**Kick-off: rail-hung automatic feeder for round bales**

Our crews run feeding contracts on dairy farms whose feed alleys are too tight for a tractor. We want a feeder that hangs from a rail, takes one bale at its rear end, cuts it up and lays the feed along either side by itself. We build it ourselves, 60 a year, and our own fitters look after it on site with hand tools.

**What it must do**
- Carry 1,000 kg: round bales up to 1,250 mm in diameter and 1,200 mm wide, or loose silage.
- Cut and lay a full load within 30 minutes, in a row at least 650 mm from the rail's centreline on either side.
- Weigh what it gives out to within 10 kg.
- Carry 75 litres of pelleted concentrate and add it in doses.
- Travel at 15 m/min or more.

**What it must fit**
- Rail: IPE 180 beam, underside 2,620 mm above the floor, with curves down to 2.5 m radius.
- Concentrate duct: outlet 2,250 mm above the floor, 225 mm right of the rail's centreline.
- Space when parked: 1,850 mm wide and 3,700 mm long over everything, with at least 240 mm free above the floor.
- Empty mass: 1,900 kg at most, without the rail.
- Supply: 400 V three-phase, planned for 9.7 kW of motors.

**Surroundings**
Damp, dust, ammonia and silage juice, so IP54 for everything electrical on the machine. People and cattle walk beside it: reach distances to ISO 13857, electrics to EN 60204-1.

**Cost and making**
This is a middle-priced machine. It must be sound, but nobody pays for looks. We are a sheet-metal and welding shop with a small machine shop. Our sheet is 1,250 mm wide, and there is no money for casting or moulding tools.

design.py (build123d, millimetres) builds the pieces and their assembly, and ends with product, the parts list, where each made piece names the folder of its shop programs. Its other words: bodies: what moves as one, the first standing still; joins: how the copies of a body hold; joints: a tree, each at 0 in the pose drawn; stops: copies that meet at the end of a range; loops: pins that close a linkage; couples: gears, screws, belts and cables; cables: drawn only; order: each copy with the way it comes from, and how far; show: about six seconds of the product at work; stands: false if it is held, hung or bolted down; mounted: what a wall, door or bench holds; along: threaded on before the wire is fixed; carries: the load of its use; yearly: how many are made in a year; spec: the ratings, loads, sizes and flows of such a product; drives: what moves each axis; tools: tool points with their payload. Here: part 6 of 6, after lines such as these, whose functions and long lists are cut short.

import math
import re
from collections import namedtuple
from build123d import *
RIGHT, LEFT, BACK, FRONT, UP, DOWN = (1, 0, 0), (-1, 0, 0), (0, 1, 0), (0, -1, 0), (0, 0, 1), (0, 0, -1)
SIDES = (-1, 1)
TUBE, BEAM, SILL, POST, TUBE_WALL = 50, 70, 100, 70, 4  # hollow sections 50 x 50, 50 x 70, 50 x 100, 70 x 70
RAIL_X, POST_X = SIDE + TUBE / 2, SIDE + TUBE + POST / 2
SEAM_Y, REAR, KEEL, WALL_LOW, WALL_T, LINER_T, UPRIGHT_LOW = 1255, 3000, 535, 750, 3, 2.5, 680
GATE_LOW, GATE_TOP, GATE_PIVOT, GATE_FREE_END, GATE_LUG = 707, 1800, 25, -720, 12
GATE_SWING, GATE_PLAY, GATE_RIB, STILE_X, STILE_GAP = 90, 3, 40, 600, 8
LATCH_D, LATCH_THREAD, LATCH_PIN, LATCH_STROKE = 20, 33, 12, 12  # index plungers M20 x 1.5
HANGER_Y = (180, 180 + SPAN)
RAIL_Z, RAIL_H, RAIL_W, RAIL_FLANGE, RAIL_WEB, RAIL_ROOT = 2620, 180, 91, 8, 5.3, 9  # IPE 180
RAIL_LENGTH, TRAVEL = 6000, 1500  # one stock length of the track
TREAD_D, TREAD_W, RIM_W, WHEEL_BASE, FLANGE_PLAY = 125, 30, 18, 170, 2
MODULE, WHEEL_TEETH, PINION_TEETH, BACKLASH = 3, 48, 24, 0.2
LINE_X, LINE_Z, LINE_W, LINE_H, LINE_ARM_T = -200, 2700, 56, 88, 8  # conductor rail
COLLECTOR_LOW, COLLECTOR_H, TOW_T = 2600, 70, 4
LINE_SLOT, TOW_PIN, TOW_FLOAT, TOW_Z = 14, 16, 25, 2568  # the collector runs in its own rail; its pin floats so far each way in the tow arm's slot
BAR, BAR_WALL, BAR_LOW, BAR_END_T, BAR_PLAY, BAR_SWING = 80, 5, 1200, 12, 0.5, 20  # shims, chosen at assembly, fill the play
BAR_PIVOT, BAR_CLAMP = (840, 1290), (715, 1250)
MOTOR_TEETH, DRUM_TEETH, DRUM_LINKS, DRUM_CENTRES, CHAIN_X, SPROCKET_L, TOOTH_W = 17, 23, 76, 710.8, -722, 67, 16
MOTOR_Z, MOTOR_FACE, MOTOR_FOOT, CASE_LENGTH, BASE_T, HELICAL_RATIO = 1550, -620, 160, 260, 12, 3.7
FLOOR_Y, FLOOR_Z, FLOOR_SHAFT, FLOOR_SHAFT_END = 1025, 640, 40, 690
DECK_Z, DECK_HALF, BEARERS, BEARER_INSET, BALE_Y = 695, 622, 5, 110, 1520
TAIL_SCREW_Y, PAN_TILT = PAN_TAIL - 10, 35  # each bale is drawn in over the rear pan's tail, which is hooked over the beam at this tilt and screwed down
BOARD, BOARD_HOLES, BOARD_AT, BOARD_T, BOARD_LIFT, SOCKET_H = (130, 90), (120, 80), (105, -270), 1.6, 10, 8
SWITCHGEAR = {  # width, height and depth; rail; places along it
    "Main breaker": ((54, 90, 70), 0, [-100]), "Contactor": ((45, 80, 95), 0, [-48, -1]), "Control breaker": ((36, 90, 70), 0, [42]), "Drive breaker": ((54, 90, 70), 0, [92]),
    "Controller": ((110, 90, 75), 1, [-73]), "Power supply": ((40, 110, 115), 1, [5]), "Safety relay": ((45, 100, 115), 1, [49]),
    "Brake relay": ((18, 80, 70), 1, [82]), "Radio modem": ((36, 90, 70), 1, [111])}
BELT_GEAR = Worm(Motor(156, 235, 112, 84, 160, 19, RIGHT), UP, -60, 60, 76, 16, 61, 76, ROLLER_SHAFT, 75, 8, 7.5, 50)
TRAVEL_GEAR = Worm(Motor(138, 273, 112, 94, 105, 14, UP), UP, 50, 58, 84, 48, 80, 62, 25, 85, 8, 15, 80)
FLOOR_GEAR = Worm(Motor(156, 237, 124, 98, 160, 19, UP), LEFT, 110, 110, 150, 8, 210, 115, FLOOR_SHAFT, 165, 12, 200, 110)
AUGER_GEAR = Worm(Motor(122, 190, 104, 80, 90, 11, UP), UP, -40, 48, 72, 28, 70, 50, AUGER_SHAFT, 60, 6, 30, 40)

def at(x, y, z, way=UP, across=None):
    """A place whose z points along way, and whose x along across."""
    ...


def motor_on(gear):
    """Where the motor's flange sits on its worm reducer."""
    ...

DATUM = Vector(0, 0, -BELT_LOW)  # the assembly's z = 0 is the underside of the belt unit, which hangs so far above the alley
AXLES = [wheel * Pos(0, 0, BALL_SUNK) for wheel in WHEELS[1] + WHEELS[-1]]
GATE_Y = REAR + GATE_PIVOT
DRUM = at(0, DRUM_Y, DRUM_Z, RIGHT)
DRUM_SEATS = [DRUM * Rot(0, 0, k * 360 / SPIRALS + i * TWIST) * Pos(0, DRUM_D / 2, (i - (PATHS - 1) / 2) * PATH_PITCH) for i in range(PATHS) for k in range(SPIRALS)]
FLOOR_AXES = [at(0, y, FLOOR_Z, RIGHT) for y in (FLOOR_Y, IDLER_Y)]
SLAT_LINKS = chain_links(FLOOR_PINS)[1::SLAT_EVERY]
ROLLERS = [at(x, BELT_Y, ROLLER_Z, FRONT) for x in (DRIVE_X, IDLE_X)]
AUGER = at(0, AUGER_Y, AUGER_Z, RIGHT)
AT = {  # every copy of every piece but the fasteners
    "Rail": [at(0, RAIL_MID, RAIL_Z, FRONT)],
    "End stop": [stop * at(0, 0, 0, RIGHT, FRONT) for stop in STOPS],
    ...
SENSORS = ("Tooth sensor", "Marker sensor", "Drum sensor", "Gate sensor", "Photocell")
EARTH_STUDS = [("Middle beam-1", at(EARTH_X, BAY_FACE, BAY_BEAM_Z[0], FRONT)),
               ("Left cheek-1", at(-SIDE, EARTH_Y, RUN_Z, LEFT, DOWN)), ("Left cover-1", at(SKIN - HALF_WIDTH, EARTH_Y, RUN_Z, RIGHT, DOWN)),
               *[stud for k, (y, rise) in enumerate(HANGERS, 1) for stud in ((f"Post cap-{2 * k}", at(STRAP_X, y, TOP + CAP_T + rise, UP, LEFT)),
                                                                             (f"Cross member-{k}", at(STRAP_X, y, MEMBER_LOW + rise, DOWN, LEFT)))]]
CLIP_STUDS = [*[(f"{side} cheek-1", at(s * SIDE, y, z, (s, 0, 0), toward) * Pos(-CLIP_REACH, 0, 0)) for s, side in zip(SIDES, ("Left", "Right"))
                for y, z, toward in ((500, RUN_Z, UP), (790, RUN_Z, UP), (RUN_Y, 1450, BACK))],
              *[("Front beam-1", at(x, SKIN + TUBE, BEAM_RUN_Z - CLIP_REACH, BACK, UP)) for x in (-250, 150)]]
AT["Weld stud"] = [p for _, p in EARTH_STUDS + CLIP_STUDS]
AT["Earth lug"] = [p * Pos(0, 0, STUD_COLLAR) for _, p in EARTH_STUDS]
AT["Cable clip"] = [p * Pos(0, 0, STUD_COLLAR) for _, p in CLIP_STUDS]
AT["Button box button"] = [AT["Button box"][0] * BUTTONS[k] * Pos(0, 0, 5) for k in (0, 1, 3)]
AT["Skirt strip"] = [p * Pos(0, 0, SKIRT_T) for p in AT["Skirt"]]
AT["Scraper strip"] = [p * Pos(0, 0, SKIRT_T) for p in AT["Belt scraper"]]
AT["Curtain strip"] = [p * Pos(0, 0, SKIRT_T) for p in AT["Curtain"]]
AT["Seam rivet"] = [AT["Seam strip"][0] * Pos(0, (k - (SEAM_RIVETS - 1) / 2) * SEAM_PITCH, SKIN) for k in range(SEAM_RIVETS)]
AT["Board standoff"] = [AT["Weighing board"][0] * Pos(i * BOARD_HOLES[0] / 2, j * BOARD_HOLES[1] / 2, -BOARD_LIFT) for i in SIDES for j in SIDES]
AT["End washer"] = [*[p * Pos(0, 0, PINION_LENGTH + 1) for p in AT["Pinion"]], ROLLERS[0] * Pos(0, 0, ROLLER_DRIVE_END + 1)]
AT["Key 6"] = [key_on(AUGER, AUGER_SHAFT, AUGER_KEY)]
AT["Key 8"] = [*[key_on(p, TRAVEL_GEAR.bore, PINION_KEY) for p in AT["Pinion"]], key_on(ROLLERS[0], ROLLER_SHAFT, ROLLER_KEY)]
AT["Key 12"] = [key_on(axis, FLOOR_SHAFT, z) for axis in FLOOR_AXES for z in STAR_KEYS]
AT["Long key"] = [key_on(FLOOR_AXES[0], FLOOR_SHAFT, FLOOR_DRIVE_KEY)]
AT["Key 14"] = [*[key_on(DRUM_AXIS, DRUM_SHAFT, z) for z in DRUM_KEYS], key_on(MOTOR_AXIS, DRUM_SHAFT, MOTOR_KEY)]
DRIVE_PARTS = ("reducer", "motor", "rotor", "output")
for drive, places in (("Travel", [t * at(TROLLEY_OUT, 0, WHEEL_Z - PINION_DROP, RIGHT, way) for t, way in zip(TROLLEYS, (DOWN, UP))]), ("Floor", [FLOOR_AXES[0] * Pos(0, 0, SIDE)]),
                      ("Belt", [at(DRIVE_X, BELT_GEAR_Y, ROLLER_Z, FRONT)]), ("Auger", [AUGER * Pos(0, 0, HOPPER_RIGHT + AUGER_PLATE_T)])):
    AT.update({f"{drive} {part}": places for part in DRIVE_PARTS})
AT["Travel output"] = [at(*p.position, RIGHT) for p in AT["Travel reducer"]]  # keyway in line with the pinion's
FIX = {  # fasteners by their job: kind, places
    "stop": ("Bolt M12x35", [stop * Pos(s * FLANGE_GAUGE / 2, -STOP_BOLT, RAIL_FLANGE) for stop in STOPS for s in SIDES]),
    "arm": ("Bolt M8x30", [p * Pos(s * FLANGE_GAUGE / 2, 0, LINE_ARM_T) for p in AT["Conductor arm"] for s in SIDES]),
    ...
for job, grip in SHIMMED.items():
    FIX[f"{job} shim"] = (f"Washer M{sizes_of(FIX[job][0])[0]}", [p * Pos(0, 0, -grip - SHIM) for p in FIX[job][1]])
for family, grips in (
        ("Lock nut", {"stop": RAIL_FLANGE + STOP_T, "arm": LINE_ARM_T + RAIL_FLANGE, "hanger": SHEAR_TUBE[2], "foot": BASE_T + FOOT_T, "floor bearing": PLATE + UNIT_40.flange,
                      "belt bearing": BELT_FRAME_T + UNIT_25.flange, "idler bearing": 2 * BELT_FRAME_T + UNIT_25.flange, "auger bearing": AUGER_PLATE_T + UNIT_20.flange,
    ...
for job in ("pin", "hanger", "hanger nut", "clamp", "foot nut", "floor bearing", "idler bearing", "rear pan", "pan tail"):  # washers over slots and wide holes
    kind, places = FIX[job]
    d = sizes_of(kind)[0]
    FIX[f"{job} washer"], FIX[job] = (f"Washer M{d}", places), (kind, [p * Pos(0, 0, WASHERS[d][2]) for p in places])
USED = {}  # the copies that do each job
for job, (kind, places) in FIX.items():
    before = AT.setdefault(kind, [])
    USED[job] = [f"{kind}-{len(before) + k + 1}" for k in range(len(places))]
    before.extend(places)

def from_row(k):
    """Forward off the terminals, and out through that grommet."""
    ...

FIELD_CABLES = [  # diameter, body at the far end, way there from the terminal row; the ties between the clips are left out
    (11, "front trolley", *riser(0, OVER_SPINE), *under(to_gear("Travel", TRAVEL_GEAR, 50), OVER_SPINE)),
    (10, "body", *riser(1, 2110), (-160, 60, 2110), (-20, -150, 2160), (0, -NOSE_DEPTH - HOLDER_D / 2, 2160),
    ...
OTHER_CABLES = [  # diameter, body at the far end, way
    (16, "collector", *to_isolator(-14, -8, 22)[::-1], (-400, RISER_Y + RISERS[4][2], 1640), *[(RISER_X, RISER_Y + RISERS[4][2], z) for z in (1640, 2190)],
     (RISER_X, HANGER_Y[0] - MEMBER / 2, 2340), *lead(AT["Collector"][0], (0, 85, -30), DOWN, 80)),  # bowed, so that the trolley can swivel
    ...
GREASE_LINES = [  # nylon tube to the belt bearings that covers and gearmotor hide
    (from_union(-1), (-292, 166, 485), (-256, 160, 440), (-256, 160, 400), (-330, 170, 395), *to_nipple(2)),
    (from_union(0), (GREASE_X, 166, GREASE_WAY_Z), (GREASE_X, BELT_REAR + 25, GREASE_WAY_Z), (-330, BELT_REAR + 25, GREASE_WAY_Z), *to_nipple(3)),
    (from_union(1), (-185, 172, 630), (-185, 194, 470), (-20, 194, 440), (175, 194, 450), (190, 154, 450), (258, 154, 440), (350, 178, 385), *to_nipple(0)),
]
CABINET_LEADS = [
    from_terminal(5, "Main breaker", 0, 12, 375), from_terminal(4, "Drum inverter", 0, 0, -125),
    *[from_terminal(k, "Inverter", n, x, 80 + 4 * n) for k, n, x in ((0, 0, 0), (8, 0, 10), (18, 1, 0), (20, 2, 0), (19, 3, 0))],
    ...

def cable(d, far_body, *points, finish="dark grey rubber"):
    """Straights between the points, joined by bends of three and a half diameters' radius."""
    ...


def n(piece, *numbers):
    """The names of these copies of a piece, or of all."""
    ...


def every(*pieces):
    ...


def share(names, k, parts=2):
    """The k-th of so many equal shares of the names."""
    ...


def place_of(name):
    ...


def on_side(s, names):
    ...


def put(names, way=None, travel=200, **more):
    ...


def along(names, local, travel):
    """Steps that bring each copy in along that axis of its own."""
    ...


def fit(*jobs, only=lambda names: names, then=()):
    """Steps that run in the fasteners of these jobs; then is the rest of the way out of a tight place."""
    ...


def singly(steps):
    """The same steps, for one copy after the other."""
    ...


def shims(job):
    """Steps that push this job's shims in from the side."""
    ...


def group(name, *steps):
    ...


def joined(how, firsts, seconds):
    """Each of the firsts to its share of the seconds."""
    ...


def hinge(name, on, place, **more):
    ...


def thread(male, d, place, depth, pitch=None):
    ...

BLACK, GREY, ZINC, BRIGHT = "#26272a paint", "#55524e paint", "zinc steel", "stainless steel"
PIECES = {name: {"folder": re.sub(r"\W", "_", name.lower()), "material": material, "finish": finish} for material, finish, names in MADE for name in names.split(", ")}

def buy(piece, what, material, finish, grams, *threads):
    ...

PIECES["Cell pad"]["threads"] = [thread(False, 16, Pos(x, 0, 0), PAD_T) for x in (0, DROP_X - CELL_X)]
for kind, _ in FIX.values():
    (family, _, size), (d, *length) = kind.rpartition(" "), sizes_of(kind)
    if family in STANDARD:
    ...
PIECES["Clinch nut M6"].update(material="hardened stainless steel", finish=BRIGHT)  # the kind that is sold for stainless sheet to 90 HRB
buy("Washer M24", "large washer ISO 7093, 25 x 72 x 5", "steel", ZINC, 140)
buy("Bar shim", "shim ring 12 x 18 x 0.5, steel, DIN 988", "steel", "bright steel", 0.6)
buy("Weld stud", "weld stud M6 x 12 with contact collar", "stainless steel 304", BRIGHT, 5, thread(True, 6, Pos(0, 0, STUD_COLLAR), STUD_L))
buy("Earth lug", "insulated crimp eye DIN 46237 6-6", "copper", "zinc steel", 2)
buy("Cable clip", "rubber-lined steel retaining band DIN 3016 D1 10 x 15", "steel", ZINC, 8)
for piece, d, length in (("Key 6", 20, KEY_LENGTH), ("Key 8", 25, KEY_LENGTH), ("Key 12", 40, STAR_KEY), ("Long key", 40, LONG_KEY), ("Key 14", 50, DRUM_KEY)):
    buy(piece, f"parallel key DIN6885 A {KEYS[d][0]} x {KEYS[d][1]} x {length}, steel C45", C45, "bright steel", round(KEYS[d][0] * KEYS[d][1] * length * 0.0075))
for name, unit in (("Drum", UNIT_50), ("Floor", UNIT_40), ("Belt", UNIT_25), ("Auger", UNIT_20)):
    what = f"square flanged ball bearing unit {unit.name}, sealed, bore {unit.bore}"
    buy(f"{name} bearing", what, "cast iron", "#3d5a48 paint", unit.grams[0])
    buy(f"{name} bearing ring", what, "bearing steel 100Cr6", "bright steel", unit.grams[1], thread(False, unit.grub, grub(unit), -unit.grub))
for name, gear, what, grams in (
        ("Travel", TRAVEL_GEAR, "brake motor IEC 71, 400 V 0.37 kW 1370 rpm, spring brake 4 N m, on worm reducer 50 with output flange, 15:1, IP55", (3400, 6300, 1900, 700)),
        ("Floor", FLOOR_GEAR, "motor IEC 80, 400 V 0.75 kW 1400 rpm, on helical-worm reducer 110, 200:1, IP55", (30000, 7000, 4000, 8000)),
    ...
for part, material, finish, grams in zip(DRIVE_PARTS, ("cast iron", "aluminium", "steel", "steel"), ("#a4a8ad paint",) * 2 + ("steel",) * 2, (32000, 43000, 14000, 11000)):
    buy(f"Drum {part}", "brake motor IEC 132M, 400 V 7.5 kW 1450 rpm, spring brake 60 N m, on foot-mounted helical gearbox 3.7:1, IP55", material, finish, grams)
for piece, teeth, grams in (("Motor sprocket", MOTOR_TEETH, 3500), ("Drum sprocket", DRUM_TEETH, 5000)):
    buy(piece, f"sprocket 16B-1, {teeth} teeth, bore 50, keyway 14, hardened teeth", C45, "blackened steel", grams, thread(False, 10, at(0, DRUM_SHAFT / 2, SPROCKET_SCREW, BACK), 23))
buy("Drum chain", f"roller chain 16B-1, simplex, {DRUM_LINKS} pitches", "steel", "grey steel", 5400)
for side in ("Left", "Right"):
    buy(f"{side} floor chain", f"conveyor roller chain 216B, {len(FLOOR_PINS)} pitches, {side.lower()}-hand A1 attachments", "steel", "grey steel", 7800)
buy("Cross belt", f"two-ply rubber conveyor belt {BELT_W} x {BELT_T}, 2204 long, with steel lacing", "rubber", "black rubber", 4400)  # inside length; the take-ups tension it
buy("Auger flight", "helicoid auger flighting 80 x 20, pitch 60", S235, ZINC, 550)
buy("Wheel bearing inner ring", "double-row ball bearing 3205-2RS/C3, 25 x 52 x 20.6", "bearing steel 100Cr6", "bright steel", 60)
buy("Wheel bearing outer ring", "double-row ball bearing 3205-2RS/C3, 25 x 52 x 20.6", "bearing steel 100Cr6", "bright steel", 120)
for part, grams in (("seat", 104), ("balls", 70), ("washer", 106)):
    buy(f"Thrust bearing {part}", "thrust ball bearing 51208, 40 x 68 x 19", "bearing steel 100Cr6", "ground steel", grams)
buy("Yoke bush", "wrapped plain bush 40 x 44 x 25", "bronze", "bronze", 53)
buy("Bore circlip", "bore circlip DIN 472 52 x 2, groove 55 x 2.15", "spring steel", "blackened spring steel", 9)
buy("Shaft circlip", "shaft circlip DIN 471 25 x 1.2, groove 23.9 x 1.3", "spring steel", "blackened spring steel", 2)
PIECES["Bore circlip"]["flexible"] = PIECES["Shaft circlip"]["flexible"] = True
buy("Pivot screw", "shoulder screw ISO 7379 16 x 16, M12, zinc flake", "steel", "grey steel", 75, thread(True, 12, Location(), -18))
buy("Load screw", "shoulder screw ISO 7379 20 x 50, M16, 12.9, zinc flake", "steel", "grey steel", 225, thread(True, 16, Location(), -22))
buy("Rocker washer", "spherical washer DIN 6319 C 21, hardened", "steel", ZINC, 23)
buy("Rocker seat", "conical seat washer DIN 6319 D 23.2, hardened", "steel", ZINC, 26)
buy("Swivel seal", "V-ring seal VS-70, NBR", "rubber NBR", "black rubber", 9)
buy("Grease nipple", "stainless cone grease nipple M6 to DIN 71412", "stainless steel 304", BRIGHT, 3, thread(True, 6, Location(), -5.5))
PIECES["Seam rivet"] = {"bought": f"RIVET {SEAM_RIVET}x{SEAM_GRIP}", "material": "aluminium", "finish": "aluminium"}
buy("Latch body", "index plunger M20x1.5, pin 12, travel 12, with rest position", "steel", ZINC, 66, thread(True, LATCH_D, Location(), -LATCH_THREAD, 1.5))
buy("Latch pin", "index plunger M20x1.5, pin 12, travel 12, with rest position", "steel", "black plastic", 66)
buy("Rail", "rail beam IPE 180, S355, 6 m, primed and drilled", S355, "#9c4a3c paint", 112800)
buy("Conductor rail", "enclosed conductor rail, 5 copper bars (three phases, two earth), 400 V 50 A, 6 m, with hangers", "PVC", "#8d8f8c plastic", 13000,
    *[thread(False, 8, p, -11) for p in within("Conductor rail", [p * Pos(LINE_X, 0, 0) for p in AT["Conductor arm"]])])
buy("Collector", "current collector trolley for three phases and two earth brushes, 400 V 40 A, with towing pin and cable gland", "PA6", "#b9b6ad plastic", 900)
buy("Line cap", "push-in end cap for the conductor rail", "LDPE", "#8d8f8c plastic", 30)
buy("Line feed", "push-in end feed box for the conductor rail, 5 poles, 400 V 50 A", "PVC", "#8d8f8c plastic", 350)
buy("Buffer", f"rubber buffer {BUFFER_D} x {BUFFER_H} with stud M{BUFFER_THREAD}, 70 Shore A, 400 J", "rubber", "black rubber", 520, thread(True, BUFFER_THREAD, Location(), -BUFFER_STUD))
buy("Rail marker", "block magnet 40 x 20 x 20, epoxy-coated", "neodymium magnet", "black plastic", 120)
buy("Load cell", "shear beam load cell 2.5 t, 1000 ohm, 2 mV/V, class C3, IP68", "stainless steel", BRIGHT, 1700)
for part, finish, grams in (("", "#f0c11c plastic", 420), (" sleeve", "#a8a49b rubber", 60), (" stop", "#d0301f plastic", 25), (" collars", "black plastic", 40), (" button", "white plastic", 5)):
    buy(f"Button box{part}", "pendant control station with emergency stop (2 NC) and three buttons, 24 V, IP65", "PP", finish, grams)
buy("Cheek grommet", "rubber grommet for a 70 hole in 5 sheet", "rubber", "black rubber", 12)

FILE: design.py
buy("Conduit grommet", "rubber grommet for a 32 hole in 4 sheet", "rubber", "black rubber", 4)
for piece, size, grams in (("Member", "100 x 100", 42), ("Upright", "50 x 50", 13), ("Bracket", "50 x 40", 11)):
    buy(f"{piece} plug", f"ribbed end plug for hollow section {size}", "LDPE", "black plastic", grams)
buy("Grease block", "three-way grease nipple block with unions for 4 mm tube", "aluminium", ZINC, 190)
buy("Line grommet", "rubber grommet for a 10 hole in 7 sheet", "rubber", "black rubber", 1)
buy("Cable clamp", "split cable clamp with a rubber insert for five cables", "steel", ZINC, 160)
buy("Cabinet fan", "snap-in exhaust filter fan 24 V 18 W, 156 m3/h, IP54", "ABS", "#cfd0cb plastic", 1200)
buy("Outlet filter", "snap-in grille with filter mat, IP54", "ABS", "#cfd0cb plastic", 450)
buy("Lid grommet", "slit rubber grommet for a 70 hole in 1.5 sheet", "rubber", "black rubber", 9)
buy("Cabinet", "steel enclosure 400 x 800 x 300, IP54, with earth stud and cable entry frame", "steel", "#cfd0cb paint", 12500)
buy("Cabinet door", "steel enclosure 400 x 800 x 300, IP54, with earth stud and cable entry frame", "steel", "#cfd0cb paint", 4500)
buy("DIN rail", "top-hat rail EN 60715 35 x 7.5, 290 long", "steel", ZINC, 100)
buy("Main breaker", "DIN clip circuit breaker 3-pole 400 V C32", "PA6", "white plastic", 360)
buy("Drive breaker", "DIN clip circuit breaker 3-pole 400 V C10", "PA6", "white plastic", 360)
buy("Control breaker", "DIN clip circuit breaker 2-pole 400 V C4", "PA6", "white plastic", 240)
buy("Contactor", "DIN clip safety contactor 3-pole 400 V 32 A, coil 24 V", "PA6", "dark grey plastic", 550)
buy("Power supply", "DIN clip power supply 400 V to 24 V 5 A", "aluminium", "aluminium", 600)
buy("Controller", "DIN clip PLC 24 V, 14 inputs, 10 outputs, Modbus RS-485, Ethernet", "PC", "#4b5a66 plastic", 450)
buy("Safety relay", "DIN clip configurable safety relay 24 V, 20 safe inputs, 4 safe outputs, manual reset", "PA6", "yellow plastic", 240)
buy("Brake relay", "DIN clip brake relay, two channels with rectifiers, 24 V coils, 400 V 2 A", "PA6", "orange plastic", 90)
buy("Radio modem", "DIN clip radio modem 868 MHz, 24 V", "PC", "blue plastic", 150)
buy("Inverter", "frequency inverter 400 V 0.75 kW 2.4 A with safe torque off", "PC", "dark grey plastic", 1100)
buy("Drum inverter", "frequency inverter 400 V 7.5 kW 17 A with safe torque off and DC braking", "PC", "dark grey plastic", 3600)
buy("Terminal row", "row of keyed plug-in terminals with earth blocks and screen clamps, 500 V 32 A", "PA6", "grey plastic", 1000)
buy("Junction box", "sensor junction box 74 x 56, 24 V, IP67", "PC", "#a9a29a plastic", 90)
buy("Board standoff", "hexagon standoff M3 x 10, male and female", "brass", "brass", 2, thread(True, 3, Location(), -6), thread(False, 3, Pos(0, 0, BOARD_LIFT), -7))
for head, body, what, finish, grams in (("Touch screen", "Screen module", "touch panel 5.7 inch, 24 V 7 W, IP65", "black plastic", 250),
                                        ("Isolator knob", "Isolator body", "lockable main isolator switch 3-pole 400 V 32 A, enclosed, IP65", "#d0301f plastic", 110),
                                        ("Stop button", "Contact block", "emergency stop button 40 mm, 2 NC, IP65", "#d0301f plastic", 35),
                                        ("Horn", "Horn body", "warning sounder 24 V 100 dB, IP65", "black plastic", 20)):
    buy(head, f"{what}: front for a 22 mm hole", "PA6", finish, grams, thread(True, 22, Location(), -14, 1.5))
    buy(body, f"{what}: rear unit with ring nut", "PA6", "dark grey plastic", grams, thread(False, 22, Location(), 15, 1.5))
for part, finish, grams in (("", "#f0c11c plastic", 280), (" stop", "#d0301f plastic", 25)):
    buy(f"Rear station{part}", "slim control station with emergency stop (2 NC), one button and a sensor port, 24 V, IP65", "PC", finish, grams)
buy("Safety radar", "safety radar sensor, PL d, two safe outputs, range 4 m, 24 V 3 W, IP67", "PA6", "black plastic", 300)
for piece, what in zip(SENSORS, ("Hall gear-tooth sensor with two tracks for the direction", "magnetic safety sensor with two channels that tells the poles apart, range 60,", "inductive sensor, range 4,",
                                 "inductive safety sensor with two channels, range 4,", "diffuse photocell")):
    buy(piece, f"{what} M12 x 1, 24 V, IP67", "brass", "chrome", 30, thread(True, 12, Location(), 42, 1))

# ---- Bodies, joints and couples
TROLLEY_NAMES, LATCH_NAMES = ("front trolley", "rear trolley"), ("upper latch", "lower latch")
WHEEL_NAMES = every("Geared wheel", "Plain wheel")
BODIES = {
    "track": every("Rail", "End stop", "Buffer", "Conductor arm", "Conductor rail", "Line cap", "Line feed", "Rail marker") + [c for job in ("stop", "stop nut", "arm", "arm nut", "line", "buffer nut") for c in USED[job]],
    "drum": every("Drum tube", "Drum disc", "Drum hub", "Drum spacer", "Drum flag", "Drum shaft", "Knife lug", "Drum bearing ring", "Drum sprocket") + n("Key 14", 1, 2, 3)
    + n("Knife")[:len(DRUM_SEATS)] + USED["knife"][:len(DRUM_SEATS)] + USED["hub"] + USED["drum grub"] + USED["sprocket"][:1],
    "drum gear": ["Drum output-1", "Motor sprocket-1", "Key 14-4", USED["sprocket"][1]],
    "counter bar": every("Counter bar", "Bar end", "Counter lug") + n("Knife")[len(DRUM_SEATS):] + USED["knife"][len(DRUM_SEATS):]
    + USED["clamp"] + USED["clamp washer"] + n("Bar shim") + n("Pivot screw", 1, 2) + USED["pivot"][:2],
    "floor": ["Floor drive shaft-1", "Floor output-1", "Long key-1", "Floor bearing ring-1", USED["floor grub"][0]],
    "floor idler": ["Floor idler shaft-1", *n("Floor bearing ring", 2, 3), *USED["floor grub"][1:]],
    "belt": ["Belt drive shaft-1", "Belt output-1", "Key 8-3", "End washer-3", USED["shaft end"][2]],
    "belt idler": ["Belt idler shaft-1"],
    "auger": every("Auger shaft", "Auger flight", "Auger output", "Key 6", "Auger bearing ring") + USED["auger grub"],
    "gate": every("Gate", "Gate stile", "Gate rail"),
    "collector": n("Collector"),
    **{name: [pin] for name, pin in zip(LATCH_NAMES, n("Latch pin"))},
    **{f"{name.lower()} rotor": [f"{name} rotor-1"] for name in ("Drum", "Floor", "Belt", "Auger")},
}
for k, tail in enumerate(("", " idler")):
    BODIES["floor" + tail] += [c for names in (n("Floor sprocket"), n("Sprocket hub"), n("Key 12"), USED["star"]) for c in share(names, k)]
    BODIES["belt" + tail] += [c for names in (n("Roller tube"), n("Roller disc"), n("Belt bearing ring"), USED["belt grub"]) for c in share(names, k)]
JOINTS = [
    # It rolls on its trolleys' flanged wheels for the whole length of a barn; this is one length of the track
    {"name": "travel", "type": "slide", "on": "track", "moves": "body", "at": DATUM + (0, HANGER_Y[0], RAIL_Z), "axis": BACK, "range": [-TRAVEL, TRAVEL]},
    {"name": "collector", "type": "slide", "on": "track", "moves": "collector", "at": DATUM + (LINE_X, HANGER_Y[0], LINE_Z), "axis": BACK},
    hinge("floor", "body", FLOOR_AXES[0]), hinge("floor idler", "body", FLOOR_AXES[1]),
    hinge("drum", "body", DRUM), hinge("drum gear", "body", AT["Drum reducer"][0]), hinge("drum rotor", "body", AT["Drum rotor"][0]),
    hinge("belt", "body", ROLLERS[0]), hinge("belt idler", "body", ROLLERS[1]), hinge("auger", "body", AUGER),
    hinge("counter bar", "body", at(0, *BAR_PIVOT, LEFT), range=[0, BAR_SWING], holds_by=["Bar shim-1", "Left cheek-1"]),  # clamped alike at both ends
    *[{"name": name, "type": "slide", "on": "body", "moves": name, "at": p.position + DATUM, "axis": p.z_axis.direction, "range": [0, LATCH_STROKE],
       "holds_by": [f"Latch pin-{k}", f"Latch body-{k}"]} for k, (name, p) in enumerate(zip(LATCH_NAMES, AT["Latch pin"]), 1)],  # the plunger's own spring and rest notch
    hinge("gate", "body", at(RAIL_X, GATE_Y, GATE_LOW, DOWN), range=[0, GATE_SWING], after=dict.fromkeys(LATCH_NAMES, LATCH_STROKE)),
]
COUPLES = [
    {"follows": "drum gear", "drive": "drum", "ratio": DRUM_TEETH / MOTOR_TEETH, "between": ["Motor sprocket-1", "Drum sprocket-1"], "belt": "Drum chain-1"},
    {"follows": "drum rotor", "drive": "drum gear", "ratio": HELICAL_RATIO, "between": ["Drum rotor-1", "Drum output-1"], "unit": True},
    {"follows": "floor idler", "drive": "floor", "ratio": 1, "between": n("Floor sprocket", 3, 1), "belt": "Left floor chain-1"},
    {"follows": "floor idler", "drive": "floor", "ratio": 1, "between": n("Floor sprocket", 4, 2), "belt": "Right floor chain-1"},
    {"follows": "belt idler", "drive": "belt", "between": n("Roller tube", 2, 1), "belt": "Cross belt-1"},
]
for name, gear in (("Floor", FLOOR_GEAR), ("Belt", BELT_GEAR), ("Auger", AUGER_GEAR)):
    JOINTS.append(hinge(f"{name.lower()} rotor", "body", AT[f"{name} rotor"][0] * motor_on(gear)))
    COUPLES.append({"follows": f"{name.lower()} rotor", "drive": name.lower(), "ratio": gear.ratio, "between": [f"{name} rotor-1", f"{name} output-1"], "unit": True})


def wheel_numbers(k):
    """A trolley's two geared and two plain wheels."""
    return [2 * k + 1, 2 * k + 2, 2 * k + 5, 2 * k + 6]


for k, trolley in enumerate(TROLLEY_NAMES):
    end, one = trolley.split()[0], lambda *pieces: [f"{piece}-{k + 1}" for piece in pieces]
    BODIES[trolley] = one("Drive plate", "Idle plate", "Yoke", "Yoke bush", "Thrust bearing seat", "Thrust bearing balls", "Grease nipple", "Travel reducer", "Travel motor")
    BODIES[trolley] += share(USED["yoke"], k) + share(USED["travel gear"], k)
    BODIES[f"{end} pinion"] = one("Pinion", "Travel output", "Key 8", "End washer") + [USED["shaft end"][k]]
    BODIES[f"{end} rotor"] = one("Travel rotor")
    JOINTS += [hinge(trolley, "body", AT["Yoke"][k], range=[-0.9, 0.9]),  # the flanges' play on a straight rail; it swivels 32 degrees each way in a curve of 2 m
               hinge(f"{end} pinion", trolley, AT["Pinion"][k]), hinge(f"{end} rotor", trolley, AT["Travel rotor"][k] * motor_on(TRAVEL_GEAR))]
    for w in wheel_numbers(k):
        BODIES[trolley] += [f"{piece}-{w}" for piece in ("Wheel axle", "Wheel bearing inner ring", "Shaft circlip")] + [USED["axle"][w - 1]]
        BODIES[f"wheel {w}"] = [WHEEL_NAMES[w - 1], f"Wheel bearing outer ring-{w}", f"Bore circlip-{w}"]
        JOINTS.append(hinge(f"wheel {w}", trolley, at(*AXLES[w - 1].position, RIGHT)))
    outer, inner = wheel_numbers(k)[k], wheel_numbers(k)[1 - k]
    COUPLES += [{"follows": f"wheel {outer}", "drive": "travel", "ratio": -360 / math.pi / TREAD_D, "between": [WHEEL_NAMES[outer - 1], "Rail-1"], "friction": True},
                {"follows": f"{end} pinion", "drive": f"wheel {outer}", "ratio": -WHEEL_TEETH / PINION_TEETH, "between": [*one("Pinion"), WHEEL_NAMES[outer - 1]]},
                {"follows": f"wheel {inner}", "drive": f"{end} pinion", "ratio": -PINION_TEETH / WHEEL_TEETH, "between": [WHEEL_NAMES[inner - 1], *one("Pinion")]},
                {"follows": f"{end} rotor", "drive": f"{end} pinion", "ratio": TRAVEL_GEAR.ratio, "between": one("Travel rotor", "Travel output"), "unit": True}]
BODIES["front trolley"] += every("Tow arm", "Tooth sensor", "Marker sensor") + USED["tow"] + USED["sensor"][:2]
ELSEWHERE = {name for names in BODIES.values() for name in names}
BODIES["body"] = [name for name in every(*AT) if name not in ELSEWHERE]

# ---- Joins: MIG fillet welds on steel (309L wire where the stainless guard meets it), TIG on stainless, spot welds for the button box holder and the slats' nuts, stud welds
# The drum is welded on a mandrel through its hubs, with no seam on the knife's side of a lug. The slats' ribs are stitch-welded, 25 in 150, so that they stay straight.
NUT_HOSTS = {  # the copies that carry each job's clinch or rivet nuts
    "wall": [f"{piece}-{k}" for k in (1, 2) for piece in ["Sill"] * 5 + ["Middle upright"] * 2 + ["End upright"] * 2], "wall strip": n("Top rail"),
    "deck": n("End bearer"), "cable clamp": n("Cross member"), "bed": n("Belt bracket"), "grease": n("Outlet beam"), "corner": every("Left post", "Right post"),
    "hopper": every("Middle beam", "Top beam"), "cabinet": every("Middle beam", "Top beam"), "hopper lid": n("Top beam"), "bay lid": n("Top beam"),
    "nose": n("Front panel"), "lid front": n("Centre cover"), "lid rear": n("Bulkhead"), "bulkhead strip": n("Bulkhead"), "curtain": every("Left deflector", "Right deflector"),
    "station": n("End upright"), "radar": every("Front beam", "Tail beam"), "hatch": every("Left cover", "Right cover"),
    "front pan": n("Front pan"), "rear pan": n("Rear pan"), "pan tail": n("Tail beam"), "take-up cover": every("Front take-up", "Rear take-up"), "auger plate": n("Hopper drive end")}
NUT_JOINS = [join for job, hosts in NUT_HOSTS.items() for join in joined("crimp" if "Rivet" in FIX[f"{job} nut"][0] else "press", USED[f"{job} nut"], hosts)]
STUD_JOINS = [[stud, host, "weld"] for stud, (host, _) in zip(n("Weld stud"), EARTH_STUDS + CLIP_STUDS)]
SLEEVES, STEMS = every("Hanger sleeve", "Rear sleeve"), every("Hanger stem", "Rear stem")
JOINS = [
    *NUT_JOINS, *STUD_JOINS, *joined("weld", USED["slat nut"], n("Slat")), *joined("weld", n("Slat rib"), n("Slat")),
    *joined("weld", n("Chain runner"), every("Front pan", "Rear pan")),
    *joined("weld", every("Gate stile", "Gate rail"), n("Gate")), *joined("weld", n("Gate stile"), n("Gate rail")),
    *joined("weld", every("Knife lug", "Drum disc", "Drum flag"), n("Drum tube")), *joined("weld", every("Counter lug", "Bar end"), n("Counter bar")),
    *joined("weld", n("Floor sprocket"), n("Sprocket hub")), *joined("weld", n("Roller disc"), n("Roller tube")),
    *joined("weld", n("Roller disc"), every("Belt drive shaft", "Belt idler shaft")), ["Auger flight-1", "Auger shaft-1", "weld"],
    *[j for names in (n("Cell pad"), SLEEVES, n("Gusset")) for j in joined("weld", names, n("Cross member"))], *joined("weld", n("Gusset"), SLEEVES),
    *joined("weld", ["Hanger sleeve-1", "Gusset-3"], n("Spine")),
    *joined("weld", n("King pin"), n("Stem cap")), *joined("weld", STEMS, n("Stem cap")), *joined("weld", n("Cell block"), n("Post cap")),
    *joined("weld", n("Post cap"), every("Left post", "Right post", "Rear post")), *joined("weld", n("Belt lug"), ["Outlet beam-1", "Cross beam-1"]),
    *joined("weld", n("Jack lug"), every("Side member", "Motor base")),
    ["Motor base-1", "Motor bearer-1", "weld"], ["Apron-1", "Outlet beam-1", "weld"], ["Apron-2", "Lower guard-1", "weld"],
    *joined("weld", n("Hinge lug"), ["End upright-2"]), *joined("weld", n("Latch lug"), ["End upright-1"]),
    *[j for end in every("Hopper outlet end", "Hopper drive end") for j in joined("weld", every("Hopper front", "Hopper back"), [end])],
    *joined("weld", every("Hopper front", "Hopper strap"), n("Hopper back")), *joined("weld", every("Dosing tube", "Spout"), n("Hopper outlet end")),
    ["Spout side-1", "Spout-1", "weld"], ["Button box holder-1", "Centre cover-1", "weld"], ["Button box-1", "Button box holder-1", "rests"],
    *joined("press", n("Wheel bearing outer ring"), WHEEL_NAMES),
    *joined("rests", n("Thrust bearing seat"), n("Yoke")),  # the bush centres the pin, so the seat lies free; the machine's weight holds it
    *joined("press", n("Yoke bush"), n("Yoke")), *joined("press", every("Line cap", "Line feed"), n("Conductor rail")),  # bushes and plugs are sold oversize, and drawn as fitted
    *joined("weld", n("Bed stay"), n("Slide bed")), *joined("press", n("Member plug"), n("Cross member")),
    *joined("press", every("Upright plug", "Bracket plug"), every("End upright", "Belt bracket")),
    *joined("snap", every("Cabinet fan", "Outlet filter"), n("Cabinet door")), *joined("magnet", n("Rail marker"), n("Rail")),
    *[join for piece, (_, row, _) in SWITCHGEAR.items() for join in joined("snap", n(piece), n("DIN rail", row + 1))],
]
CROSS_PIECES = every("Middle beam", "Top beam", "Outlet beam", "Cross beam", "Tail beam", "End bearer", "Motor bearer", "Lower guard")


def nuts_in(*hosts):
    """Steps that set the clinch nuts, rivet nuts and weld studs of these copies."""
    return along([name for name, host, _ in NUT_JOINS + STUD_JOINS if host in hosts], UP, 20)


# ---- Order of assembly
ORDER = [group(f"with nuts {name}", put(name), *nuts_in(name))
         for name in every("Belt bracket", "Front panel", "Bulkhead", "Left deflector", "Right deflector", "Front take-up", "Rear take-up", "Hopper drive end")]
for s, side in zip(SIDES, ("Left", "Right")):
    out, mine = (s, 0, 0), lambda *pieces: on_side(s, every(*pieces))
    for firsts, second in ((CROSS_PIECES + mine("Top rail", "Middle upright", "Side member", "Bearing pad", "Cover standoff"), f"{side} cheek"),
                           (mine("Middle upright", "End upright", f"{side} post", "Rear post"), "Top rail"), (mine("Middle upright", "End upright", "Rear post", "Side member"), "Sill"),
                           (n("Front beam"), f"{side} post")):
        JOINS += [[first, *mine("Side member" if first in CROSS_PIECES and place_of(first).position.Y > SEAM_Y else second), "weld"] for first in firsts]
    ORDER.append(group(f"{side} side", put(mine(f"{side} cheek")), *[put(mine(piece), out) for piece in (
        "Side member", "Top rail", "Middle upright", "Sill", "End upright", f"{side} post", "Rear post", "Bearing pad", "Cover standoff")],
        put(on_side(s, n("Jack lug", 1, 2)), out), put(mine("Post cap"), UP), put(mine("Cell block"), UP), put(mine("Hinge lug", "Latch lug"), BACK)))

for k in range(2):
    one, half = lambda *pieces: [f"{piece}-{k + 1}" for piece in pieces], lambda names: share(names, k)
    for w in wheel_numbers(k):
        ORDER.append(group(f"wheel {w}", put(WHEEL_NAMES[w - 1]), *along([f"Wheel bearing {part} ring-{w}" for part in ("inner", "outer")], DOWN, 40), *along([f"Bore circlip-{w}"], DOWN, 20)))
    for plate, inward, outward, wheels in (("Drive plate", LEFT, RIGHT, wheel_numbers(k)[:2]), ("Idle plate", RIGHT, LEFT, wheel_numbers(k)[2:])):
        gearing = [put(one(*[f"Travel {part}" for part in DRIVE_PARTS]), outward), *fit("travel gear", only=half), put(f"@pinion {k}", inward),
                   put(one("End washer"), outward, 20), *fit("shaft end", only=lambda names: names[k:k + 1])]
        if plate == "Drive plate":
            ORDER.append(group(f"pinion {k}", put(one("Pinion")), *along(one("Key 8"), UP, 20)))
        ORDER.append(group(f"{plate} {k}", put(one(plate)), put(n("Wheel axle", *wheels), inward, 60), *fit("axle", only=lambda names: [names[w - 1] for w in wheels]),
                           *gearing * (plate == "Drive plate"), *[put(f"@wheel {w}", inward, 80) for w in wheels], put(n("Shaft circlip", *wheels), inward, 20)))
    ORDER += [
        *[group(f"sprocket {j}", put(f"Sprocket hub-{j}"), *along([f"Floor sprocket-{j}"], UP, 40)) for j in (2 * k + 1, 2 * k + 2)],
        group(f"floor shaft {k}", put(every("Floor drive shaft", "Floor idler shaft")[k]), *along(half(n("Key 12")) + n("Long key")[k:], UP, 20)),
        group(f"roller {k}", put(every("Belt drive shaft", "Belt idler shaft")[k]), put(f"Roller disc-{2 * k + 1}", BACK), put(f"Roller disc-{2 * k + 2}", FRONT), put(one("Roller tube"), BACK, 700)),
        group(f"hanger {k}", put(one("Cross member")), put(half(n("Cell pad")), DOWN), put(SLEEVES[k], UP), *along(half(n("Gusset")), UP, 50)),
        group(f"trolley {k}", put(one("Yoke")), put(one("Yoke bush"), DOWN, 50), put(one("Thrust bearing seat", "Thrust bearing balls", "Thrust bearing washer"), UP, 30),
              put(one("Swivel seal"), UP, 30), put(one("Grease nipple"), BACK, 20), put(f"@Drive plate {k}", RIGHT), put(f"@Idle plate {k}", LEFT), *fit("yoke", only=half)),
        group(f"stem {k}", put(one("Stem cap")), put(one("King pin"), DOWN), put(STEMS[k], DOWN), put(f"@trolley {k}", UP), *fit("pin washer", "pin", only=half)),
    ]
for k, (e, side) in enumerate(zip(SIDES, ("Front", "Rear"))):
    out, mine = (0, e, 0), lambda names: share(names, k)
    ORDER.append(group(f"{side} belt side", put(f"{side} belt frame-1"), put(f"@with nuts {side} take-up-1", out),
                       *[put([f"Belt bearing-{j}", f"Belt bearing ring-{j}"], out) for j in (k + 1, k + 3)],
                       *fit("belt bearing", "belt bearing nut", "idler bearing washer", "idler bearing", "idler bearing nut", only=mine)))
DRUM_KNIVES = len(DRUM_SEATS)
ORDER += [
    group("drum", put("Drum tube-1"), *along(n("Drum disc"), UP, 100), put(n("Drum flag"), LEFT, 30), *along(n("Knife lug"), BACK, 40),
          *along(n("Knife")[:DRUM_KNIVES], BACK, 70), *singly(fit("knife", only=lambda names: names[:DRUM_KNIVES])), *along(n("Drum hub"), UP, 100), *fit("hub")),
    group("drum shaft", put("Drum shaft-1"), *along(n("Key 14", 1, 2), UP, 20)),
    group("floor drive", put("@floor shaft 0"), put("@sprocket 1", LEFT, 300), put("@sprocket 2", RIGHT, 300), *fit("star", only=lambda names: names[:2])),
    group("hangers", put("@hanger 0"), put("Spine-1", BACK), put("@hanger 1", BACK), *nuts_in(*n("Cross member")), put(n("Cable clamp"), BACK), *fit("cable clamp"),
          *[put(n(piece), DOWN) for piece in ("Load cell", "Rocker seat", "Rocker washer", "Load screw")]),
    group("counter bar", put("Counter bar-1"), put("Bar end-1", LEFT), put("Bar end-2", RIGHT), put(n("Counter lug"), DOWN), put(n("Knife")[DRUM_KNIVES:], DOWN),
          *fit("knife", only=lambda names: names[DRUM_KNIVES:])),
    *[group(f"slat {k}", put(name), *along(n("Slat rib", k + 1), FRONT, 30), *fit("slat nut", only=lambda names: share(names, k, len(SLAT_LINKS)))) for k, name in enumerate(n("Slat"))],
    *[group(name, put(f"{name}-1"), put(share(n("Chain runner"), k), UP, 60), *nuts_in(f"{name}-1")) for k, name in enumerate(("Front pan", "Rear pan"))],
    group("gate", put("Gate-1"), put(n("Gate stile"), BACK, 60), put("Gate rail-1", BACK, 60)),
    group("bed", put("Slide bed-1"), put(n("Bed stay"), DOWN), put(n("Belt scraper"), DOWN), put(n("Scraper strip"), DOWN), *fit("scraper")),
    group("belt unit", put("@Rear belt side"), put("@bed", FRONT), put("@roller 0", FRONT), put("@roller 1", FRONT), put("@Front belt side", FRONT, 250),
          *[put(f"@with nuts {name}", way) for name, way in zip(n("Belt bracket"), (FRONT, FRONT, BACK, BACK))], *along(every("Bracket plug", "Line grommet"), UP, 30), *fit("bed", "belt grub"),
          *[put(share(USED["take-up nut"], k), (0, e, 0), 50) for k, e in enumerate(SIDES)], *fit("take-up"), *along(["Key 8-3"], UP, 20)),
    group("belt drive", put(every(*[f"Belt {part}" for part in DRIVE_PARTS])), put("Torque arm-1", BACK), *fit("belt gear")),
    group("cross belt", put("@belt unit"), put("Arm spacer-1", FRONT), put("@belt drive", FRONT), *fit("torque", "torque nut"), put("End washer-3", FRONT, 20),
          *fit("shaft end", only=lambda names: names[2:]), put("Cross belt-1", in_place="wound"), put("Take-up cover-1", FRONT), put("Take-up cover-2", BACK),
          put("Junction box-1", FRONT), *fit("take-up cover", "junction")),
    group("auger", put("Auger shaft-1"), put("Auger flight-1", LEFT, 500), *along(n("Key 6"), UP, 20)),
    group("auger drive", put(every(*[f"Auger {part}" for part in DRIVE_PARTS])), put("Auger plate-1", LEFT), *fit("auger gear")),
    group("hopper", put("Hopper back-1"), put("Hopper front-1", FRONT), put("Hopper outlet end-1", LEFT), put("@with nuts Hopper drive end-1", RIGHT), put(n("Hopper strap"), BACK),
          put("Dosing tube-1", LEFT), put("Spout-1", LEFT), put("Spout side-1", LEFT), put(every("Auger bearing", "Auger bearing ring"), LEFT), *fit("auger bearing", "auger bearing nut"),
          put("@auger", RIGHT, 500), put("@auger drive", RIGHT), *fit("auger plate", "auger grub")),
    group("chassis", put("Chassis plate-1"), put(every("DIN rail", "Inverter", "Drum inverter", "Terminal row", "Board standoff"), FRONT), put("Weighing board-1", FRONT),
          *fit("din", "inverter", "drum inverter", "terminal", "board"),
          put(every(*SWITCHGEAR), FRONT)),
    group("left cover", put("Left cover-1"), *nuts_in("Left cover-1"), put("Earth lug-3", RIGHT, 20), *fit("stud", only=lambda names: names[2:3]),
          put(["Touch screen-1", "Isolator knob-1", "Stop button-1"], LEFT), put(["Screen module-1", "Isolator body-1", "Contact block-1"], RIGHT)),
    group("right cover", put("Right cover-1"), *nuts_in("Right cover-1"), put(["Horn-1", "Stop button-2"], RIGHT), put(["Horn body-1", "Contact block-2"], LEFT)),
    group("nose", put("Centre cover-1"), *nuts_in("Centre cover-1"), put("Button box holder-1", FRONT)),
    group("funnel", put("Funnel-1"), *along(n("Seam strip"), UP, 30), *along(n("Seam rivet"), UP, 20)),
    group("lid", put("Hopper lid-1"), put("@funnel", UP), *fit("funnel", "funnel nut")),
    group("frame", put("@Left side"), put(CROSS_PIECES, RIGHT), put("@Right side", RIGHT), put("Front beam-1", FRONT), put("Motor base-1", UP, 600), put("Jack lug-3", UP, 600),
          put(n("Apron"), DOWN), put(n("Belt lug"), DOWN),
          *singly(nuts_in(*CROSS_PIECES, *every("Sill", "Top rail", "Middle upright", "End upright", "Left post", "Right post", "Front beam", "Left cheek", "Right cheek", "Post cap")))),
    group("robot", put("@frame"), put("Hood-1", path=[[0, 376, 152], [0, 150, 0], [0, 0, 1300]]), *shims("hood"), *[{**step, "travel": 300} for step in singly(fit("hood"))], *fit("hood nut"),
          put("Drum shield-1", path=[[0, 500, 0], [0, 0, 1200]]), *shims("shield"), *singly(fit("shield")), *fit("shield nut"),
          *[put(f"@with nuts {side} deflector-1", path=[[0, 0, -25], [-130 * s, 0, 0], [0, 0, -700]]) for s, side in zip(SIDES, ("Left", "Right"))],
          *[step for s in SIDES for step in fit("deflector", only=lambda names: on_side(s, names), then=[[-450 * s, 0, 0], [0, 0, -900]])], *fit("deflector nut"),
          put(every("Skirt", "Mouth plate"), DOWN), put(n("Curtain"), DOWN), put(every("Skirt strip", "Curtain strip"), DOWN), *fit("skirt", "curtain"),
          put("Floor plate-1", UP, 1300), *fit("deck", "floor bearing washer", "floor bearing"),
          put("@floor drive", DOWN), put("@sprocket 3", DOWN), put("@sprocket 4", DOWN), put("@floor shaft 1", LEFT, 1500), *fit("star", only=lambda names: names[2:]),
          *[put([f"Floor bearing-{j}", f"Floor bearing ring-{j}"], way) for j, way in enumerate((LEFT, LEFT, RIGHT), 1)],
          put(every(*[f"Floor {part}" for part in DRIVE_PARTS]), RIGHT, 250), *singly(fit("floor gear")), *fit("floor bearing nut", "floor grub"),
          *fit("jack nut", "jack", only=lambda names: names[:2]),
          put(every("Left floor chain", "Right floor chain"), in_place="wound"),  # chains are laid round and closed by a link, the belt by its lacing
          *[put(f"@slat {k}", path=[p.x_axis.direction * 45, p.y_axis.direction * -35, (0, 0, math.copysign(250, p.position.Z - FLOOR_Z))]) for k, p in enumerate(AT["Slat"])], *fit("slat"),
          put("@drum", path=[[0, 300, 160], [0, 150, 0], [0, 0, 1100]]),
          put(n("Anti-wrap ring", 1, 2), turn={"at": DRUM.position + DATUM, "axis": RIGHT, "angle": 180}, path=[[0, 60, 0], [0, 440, 150], [0, 0, 1200]]),
          put(n("Anti-wrap ring", 3, 4), path=[[0, 60, 0], [0, 440, 150], [0, 0, 1200]]), *fit("ring"),
          put("@drum shaft", LEFT, 1600), *along(n("Drum spacer"), UP, 200),
          *[put([f"Drum bearing-{j}", f"Drum bearing ring-{j}"], way) for j, way in enumerate((LEFT, RIGHT), 1)], *fit("drum bearing", "drum grub"),
          put("@counter bar", path=[[0, 0, 40], [0, 400, 0], [0, 0, 800]]), *along(n("Pivot screw", 1, 2), UP, 40),
          put(n("Bar shim"), FRONT, 40), *fit("clamp washer", "clamp"), *fit("pivot", only=lambda names: names[:2]),
          put("@with nuts Bulkhead-1", path=[[0, 60, 0], [0, 0, 700]]), *shims("bulkhead"), *fit("bulkhead", "bulkhead nut"), put("Bulkhead strip-1", BACK), *fit("bulkhead strip"),
          put(n("Chamber wall"), UP, 1200), *fit("wall"), put(n("Wall strip"), UP, 400), *fit("wall strip"),
          put(every(*[f"Drum {part}" for part in DRIVE_PARTS]), path=[[130, 0, 0], [0, 0, 600]]), *singly(fit("foot")),
          *fit("foot nut washer", "foot nut", then=[[800, 0, 0], [0, 0, 700]]), *fit("jack nut", "jack", only=lambda names: names[2:], then=[[0, 0, 600]]), *along(n("Key 14", 3, 4), UP, 20),
          put(["Drum sprocket-1", "Motor sprocket-1"], LEFT), *fit("sprocket"), put("Drum chain-1", in_place="wound"),
          put("Grease block-1", path=[[0, -30, 0], [0, 0, -20], [0, -300, 0]]), *fit("grease"), put("@cross belt", DOWN, 400), *singly(fit("bracket", "bracket nut", only=lambda names: names[:4])),
          *fit("bracket", "bracket nut", only=lambda names: names[4:], then=[[0, 0, -90], [0, 100, 0], [0, 0, -300]]),
          put("@Front pan", DOWN), *shims("front pan"), *fit("front pan"),
          put("@Rear pan", turn={"at": DATUM + (0, REAR - TUBE + 2 * TUBE_WALL, DECK_Z - 2 * TUBE_WALL), "axis": RIGHT, "angle": PAN_TILT}, path=[[0, -19, -13], [0, 0, -250]]),
          *shims("rear pan"), *fit("rear pan washer", "rear pan", "pan tail washer", "pan tail"),
          put("@hopper", path=[[0, -100, 0], [0, 0, 80], [0, -400, 0]]), *fit("hopper"),
          put("@gate", BACK), *along(n("Pivot screw", 3, 4), UP, 40), *fit("pivot", only=lambda names: names[2:]), *fit("latch"), *along(every("Latch body", "Latch pin"), UP, 60),
          put("Cabinet-1", FRONT, 400), put("@chassis", FRONT, 400), *fit("cabinet"), put("Cabinet door-1", FRONT), put(every("Cabinet fan", "Outlet filter"), FRONT),
          *along(every("Cheek grommet", "Conduit grommet"), UP, 30), put("Bay lid-1", UP), put("Lid grommet-1", UP, 30), put("@lid", UP), *fit("hopper lid", "bay lid", "lid rear"),
          put("@hangers", path=[[0, 100, 0], [0, 0, 400]]), *fit("cell"), put(USED["drop nut"], BACK, 80), *fit("drop"),
          put("@stem 0", UP, 500), put("@stem 1", UP, 500), put(n("Shear tube"), LEFT, 110), *fit("hanger washer", "hanger", "hanger nut washer", "hanger nut"),
          *along(every(*SENSORS), UP, 60), *along(USED["sensor"], UP, 60),
          *along(n("Earth lug", 1, 2, 4, 5, 6, 7) + n("Cable clip"), UP, 20), *fit("stud", only=lambda names: names[:2] + names[3:]),
          put("@left cover", LEFT), put("@right cover", RIGHT), *along(n("Service hatch"), UP, 50), *fit("hatch"),
          *along(every("Safety radar", "Rear station", "Rear station stop"), UP, 300), *fit("radar", "station"),
          *[put(f"@with nuts {name}", FRONT, 300) for name in n("Front panel")], put(n("Corner post"), FRONT, 300), *fit("corner"), put("@nose", FRONT, 300), *fit("nose", "lid front", "cover"),
          put(every("Button box", "Button box sleeve", "Button box stop", "Button box collars", "Button box button"), UP, 300),
          *along(every("Member plug", "Upright plug"), UP, 30), put("Tow arm-1", LEFT), *fit("tow"), put("Collector-1", UP)),
    *[group(f"stop {k}", put(f"End stop-{k + 1}"), *along(share(n("Buffer"), k), UP, 40), *fit("buffer nut", only=lambda names: share(names, k))) for k in range(2)],
    put("Rail-1"), put(n("Rail marker"), LEFT, 100), put(n("Conductor arm"), UP), *singly(fit("arm", "arm nut")), put("Conductor rail-1", DOWN), *fit("line"),
    put("@robot", FRONT, 5000), *along(every("Line cap", "Line feed"), UP, 30), put("@stop 0", DOWN), put("@stop 1", DOWN), *singly(fit("stop", "stop nut")),
]

product = {
    "name": "Rail-hung bale-cutting feed robot",
    "yearly": 60,
    "pieces": PIECES,
    "bodies": BODIES,
    "joins": JOINS,
    "joints": JOINTS,
    "couples": COUPLES,
    "loops": [{"between": ["front trolley", "collector"], "type": "slot", "at": DATUM + (LINE_X, HANGER_Y[0], TOW_Z + TOW_T / 2), "axis": UP, "along": RIGHT}],
    "stops": [{"joint": "travel", "at": -TRAVEL, "between": ["Drive plate-1", "Buffer-2"]}, {"joint": "travel", "at": TRAVEL, "between": ["Drive plate-2", "Buffer-3"]},
              {"joint": "gate", "at": 0, "between": ["Gate-1", "End upright-1"]}, {"joint": "gate", "at": GATE_SWING, "between": ["Gate-1", "End upright-2"]},
              *[{"joint": "counter bar", "at": end, "between": [USED["clamp"][0], "Left cheek-1"]} for end in (0, BAR_SWING)],
              *[{"joint": name, "at": end, "between": [f"Latch pin-{k}", f"Latch body-{k}"]} for k, name in enumerate(LATCH_NAMES, 1) for end in (0, LATCH_STROKE)]],
    "drives": [
        # 2 x 2.58 N m x 15 x 2 x 0.72 on wheels of 125: 18 m/min; both trolleys' motors drive, and the front one is named
        {"joint": "travel", "by": ["Travel motor-1", "Travel rotor-1"], "rated": 1780, "peak": 2670, "speed": 300, "brake": True},
        {"joint": "floor", "by": ["Floor motor-1", "Floor rotor-1"], "rated": 650, "peak": 970, "speed": 42},
        # 49.4 N m x 3.7 x 23 / 17 x 0.94: 290 rpm; the spring brake's 300 N m stop its 4.5 kg m2 in half a second
        {"joint": "drum", "by": ["Drum motor-1", "Drum rotor-1"], "rated": 230, "peak": 345, "speed": 1740, "brake": True},
        # 3.75 N m x 7.5 x 0.87: 187 rpm, 1 m/s
        {"joint": "belt", "by": ["Belt motor-1", "Belt rotor-1"], "rated": 24, "peak": 36, "speed": 1120},
        # 1.27 N m x 30 x 0.68: 45 rpm, 0.28 litres a turn
        {"joint": "auger", "by": ["Auger motor-1", "Auger rotor-1"], "rated": 25, "peak": 38, "speed": 270},
    ],
    "tools": [{"on": "Floor plate-1", "at": DATUM + (0, BALE_Y, DECK_Z), "payload_kg": 1000}],
    "carries": [{"on": ["Floor plate-1"], "newtons": 9810}],
    # Rails:
    #   400 V, three phases and earth, 32 A: end feed, conductor rail, collector, 5G6 cable, isolator, main breaker C32, two contactors in series, drum inverter.
    #     Earth runs on two bars and two brushes (EN 60204-1). The barn's feed has a 300 mA type B residual-current breaker, and bonds the rail (IEC 60364-7-705)
    #   400 V, 10 A: drive breaker C10 behind the contactors; feeds the four small inverters and the brake relay.
    #   24 V, 5 A: control breaker and current-limited power supply; feeds PLC, safety relay, contactor coils, brake relay, radio, screen, horn, fan, radars, sensors, weighing board.
    #   5 V, 40 mA: fuse and regulator on the weighing board; excites the four load cells, and is its converter's reference.
    # Loads, with the terminal (counted from the top) and cable that reach them:
    #   travel motors, 2 x 1.1 A, inverter 1, and their brakes, brake relay: terminals 0 and 8, 7G1.5 screened
    #   floor motor 1.9 A, inverter 2: 18; belt motor 1.5 A, inverter 3: 20; auger motor 0.6 A, inverter 4: 19; all 4G1.5 screened
    #   drum motor 15 A (23 A peak), drum inverter, and its brake, brake relay: 4, 4G4 + 2 x 1 screened; supply from the isolator: 5; earth to the frame, 6 mm2: 22
    #   load cells, weighing board, Modbus to the PLC: 6, 7, 14, 15, screened
    #   PLC inputs: button box 1, tooth sensor 2, drum sensor 11; screen 12; PLC output: horn 17
    #   safety relay, two channels each:
    #     stop buttons 1, 13, 16 and the rear stations' 9 and 23 drop both contactors, which takes the torque off and closes the travel and drum brakes
    #     radars 24 and 23 (through the right rear station) and the marker sensor 3 at a limit take the torque off the travel motors and brake them, unless they back away
    #     the gate sensor 9 (through the left rear station) takes it off the drum and brakes it; the floor then runs only while a rear station's button is held, to draw a bale in
    # Heat: the cabinet loses 370 W at full load, which 116 m3/h through fan and filter carry off at 10 K.
    "cables": [*[cable(d, body, *from_row(k), *way, finish="grey rubber")
                 for k, (d, body, *way) in enumerate(FIELD_CABLES)], *[cable(*run) for run in OTHER_CABLES + CABINET_LEADS], *[cable(4, "body", *run) for run in GREASE_LINES]],
    "order": ORDER,
    "show": [
        {"move": {"travel": -450}, "seconds": 1.5},
        {"move": {"belt": -500, "drum": 700}, "seconds": 0.5, "steady": True},
        {"move": {"travel": 300, "belt": -3200, "drum": 4900, "floor": 100, "auger": 660}, "seconds": 2.5, "steady": True},
        {"move": {"travel": 1050, "belt": -500, "drum": 9100, "floor": 200, "auger": 1320}, "seconds": 2.5, "steady": True},
    ],
    "stands": False,
    "mounted": ["Rail-1"],  # the barn's steelwork holds it every 3 m
    "spec": {"grams": 1629000, "volts": 400, "watts": 9700, "ip": 54,
             "loads": [{"on": "Gate rail-1", "newtons": 5900, "way": BACK}]},  # a bale that the slats push back, at a friction of 0.6
}
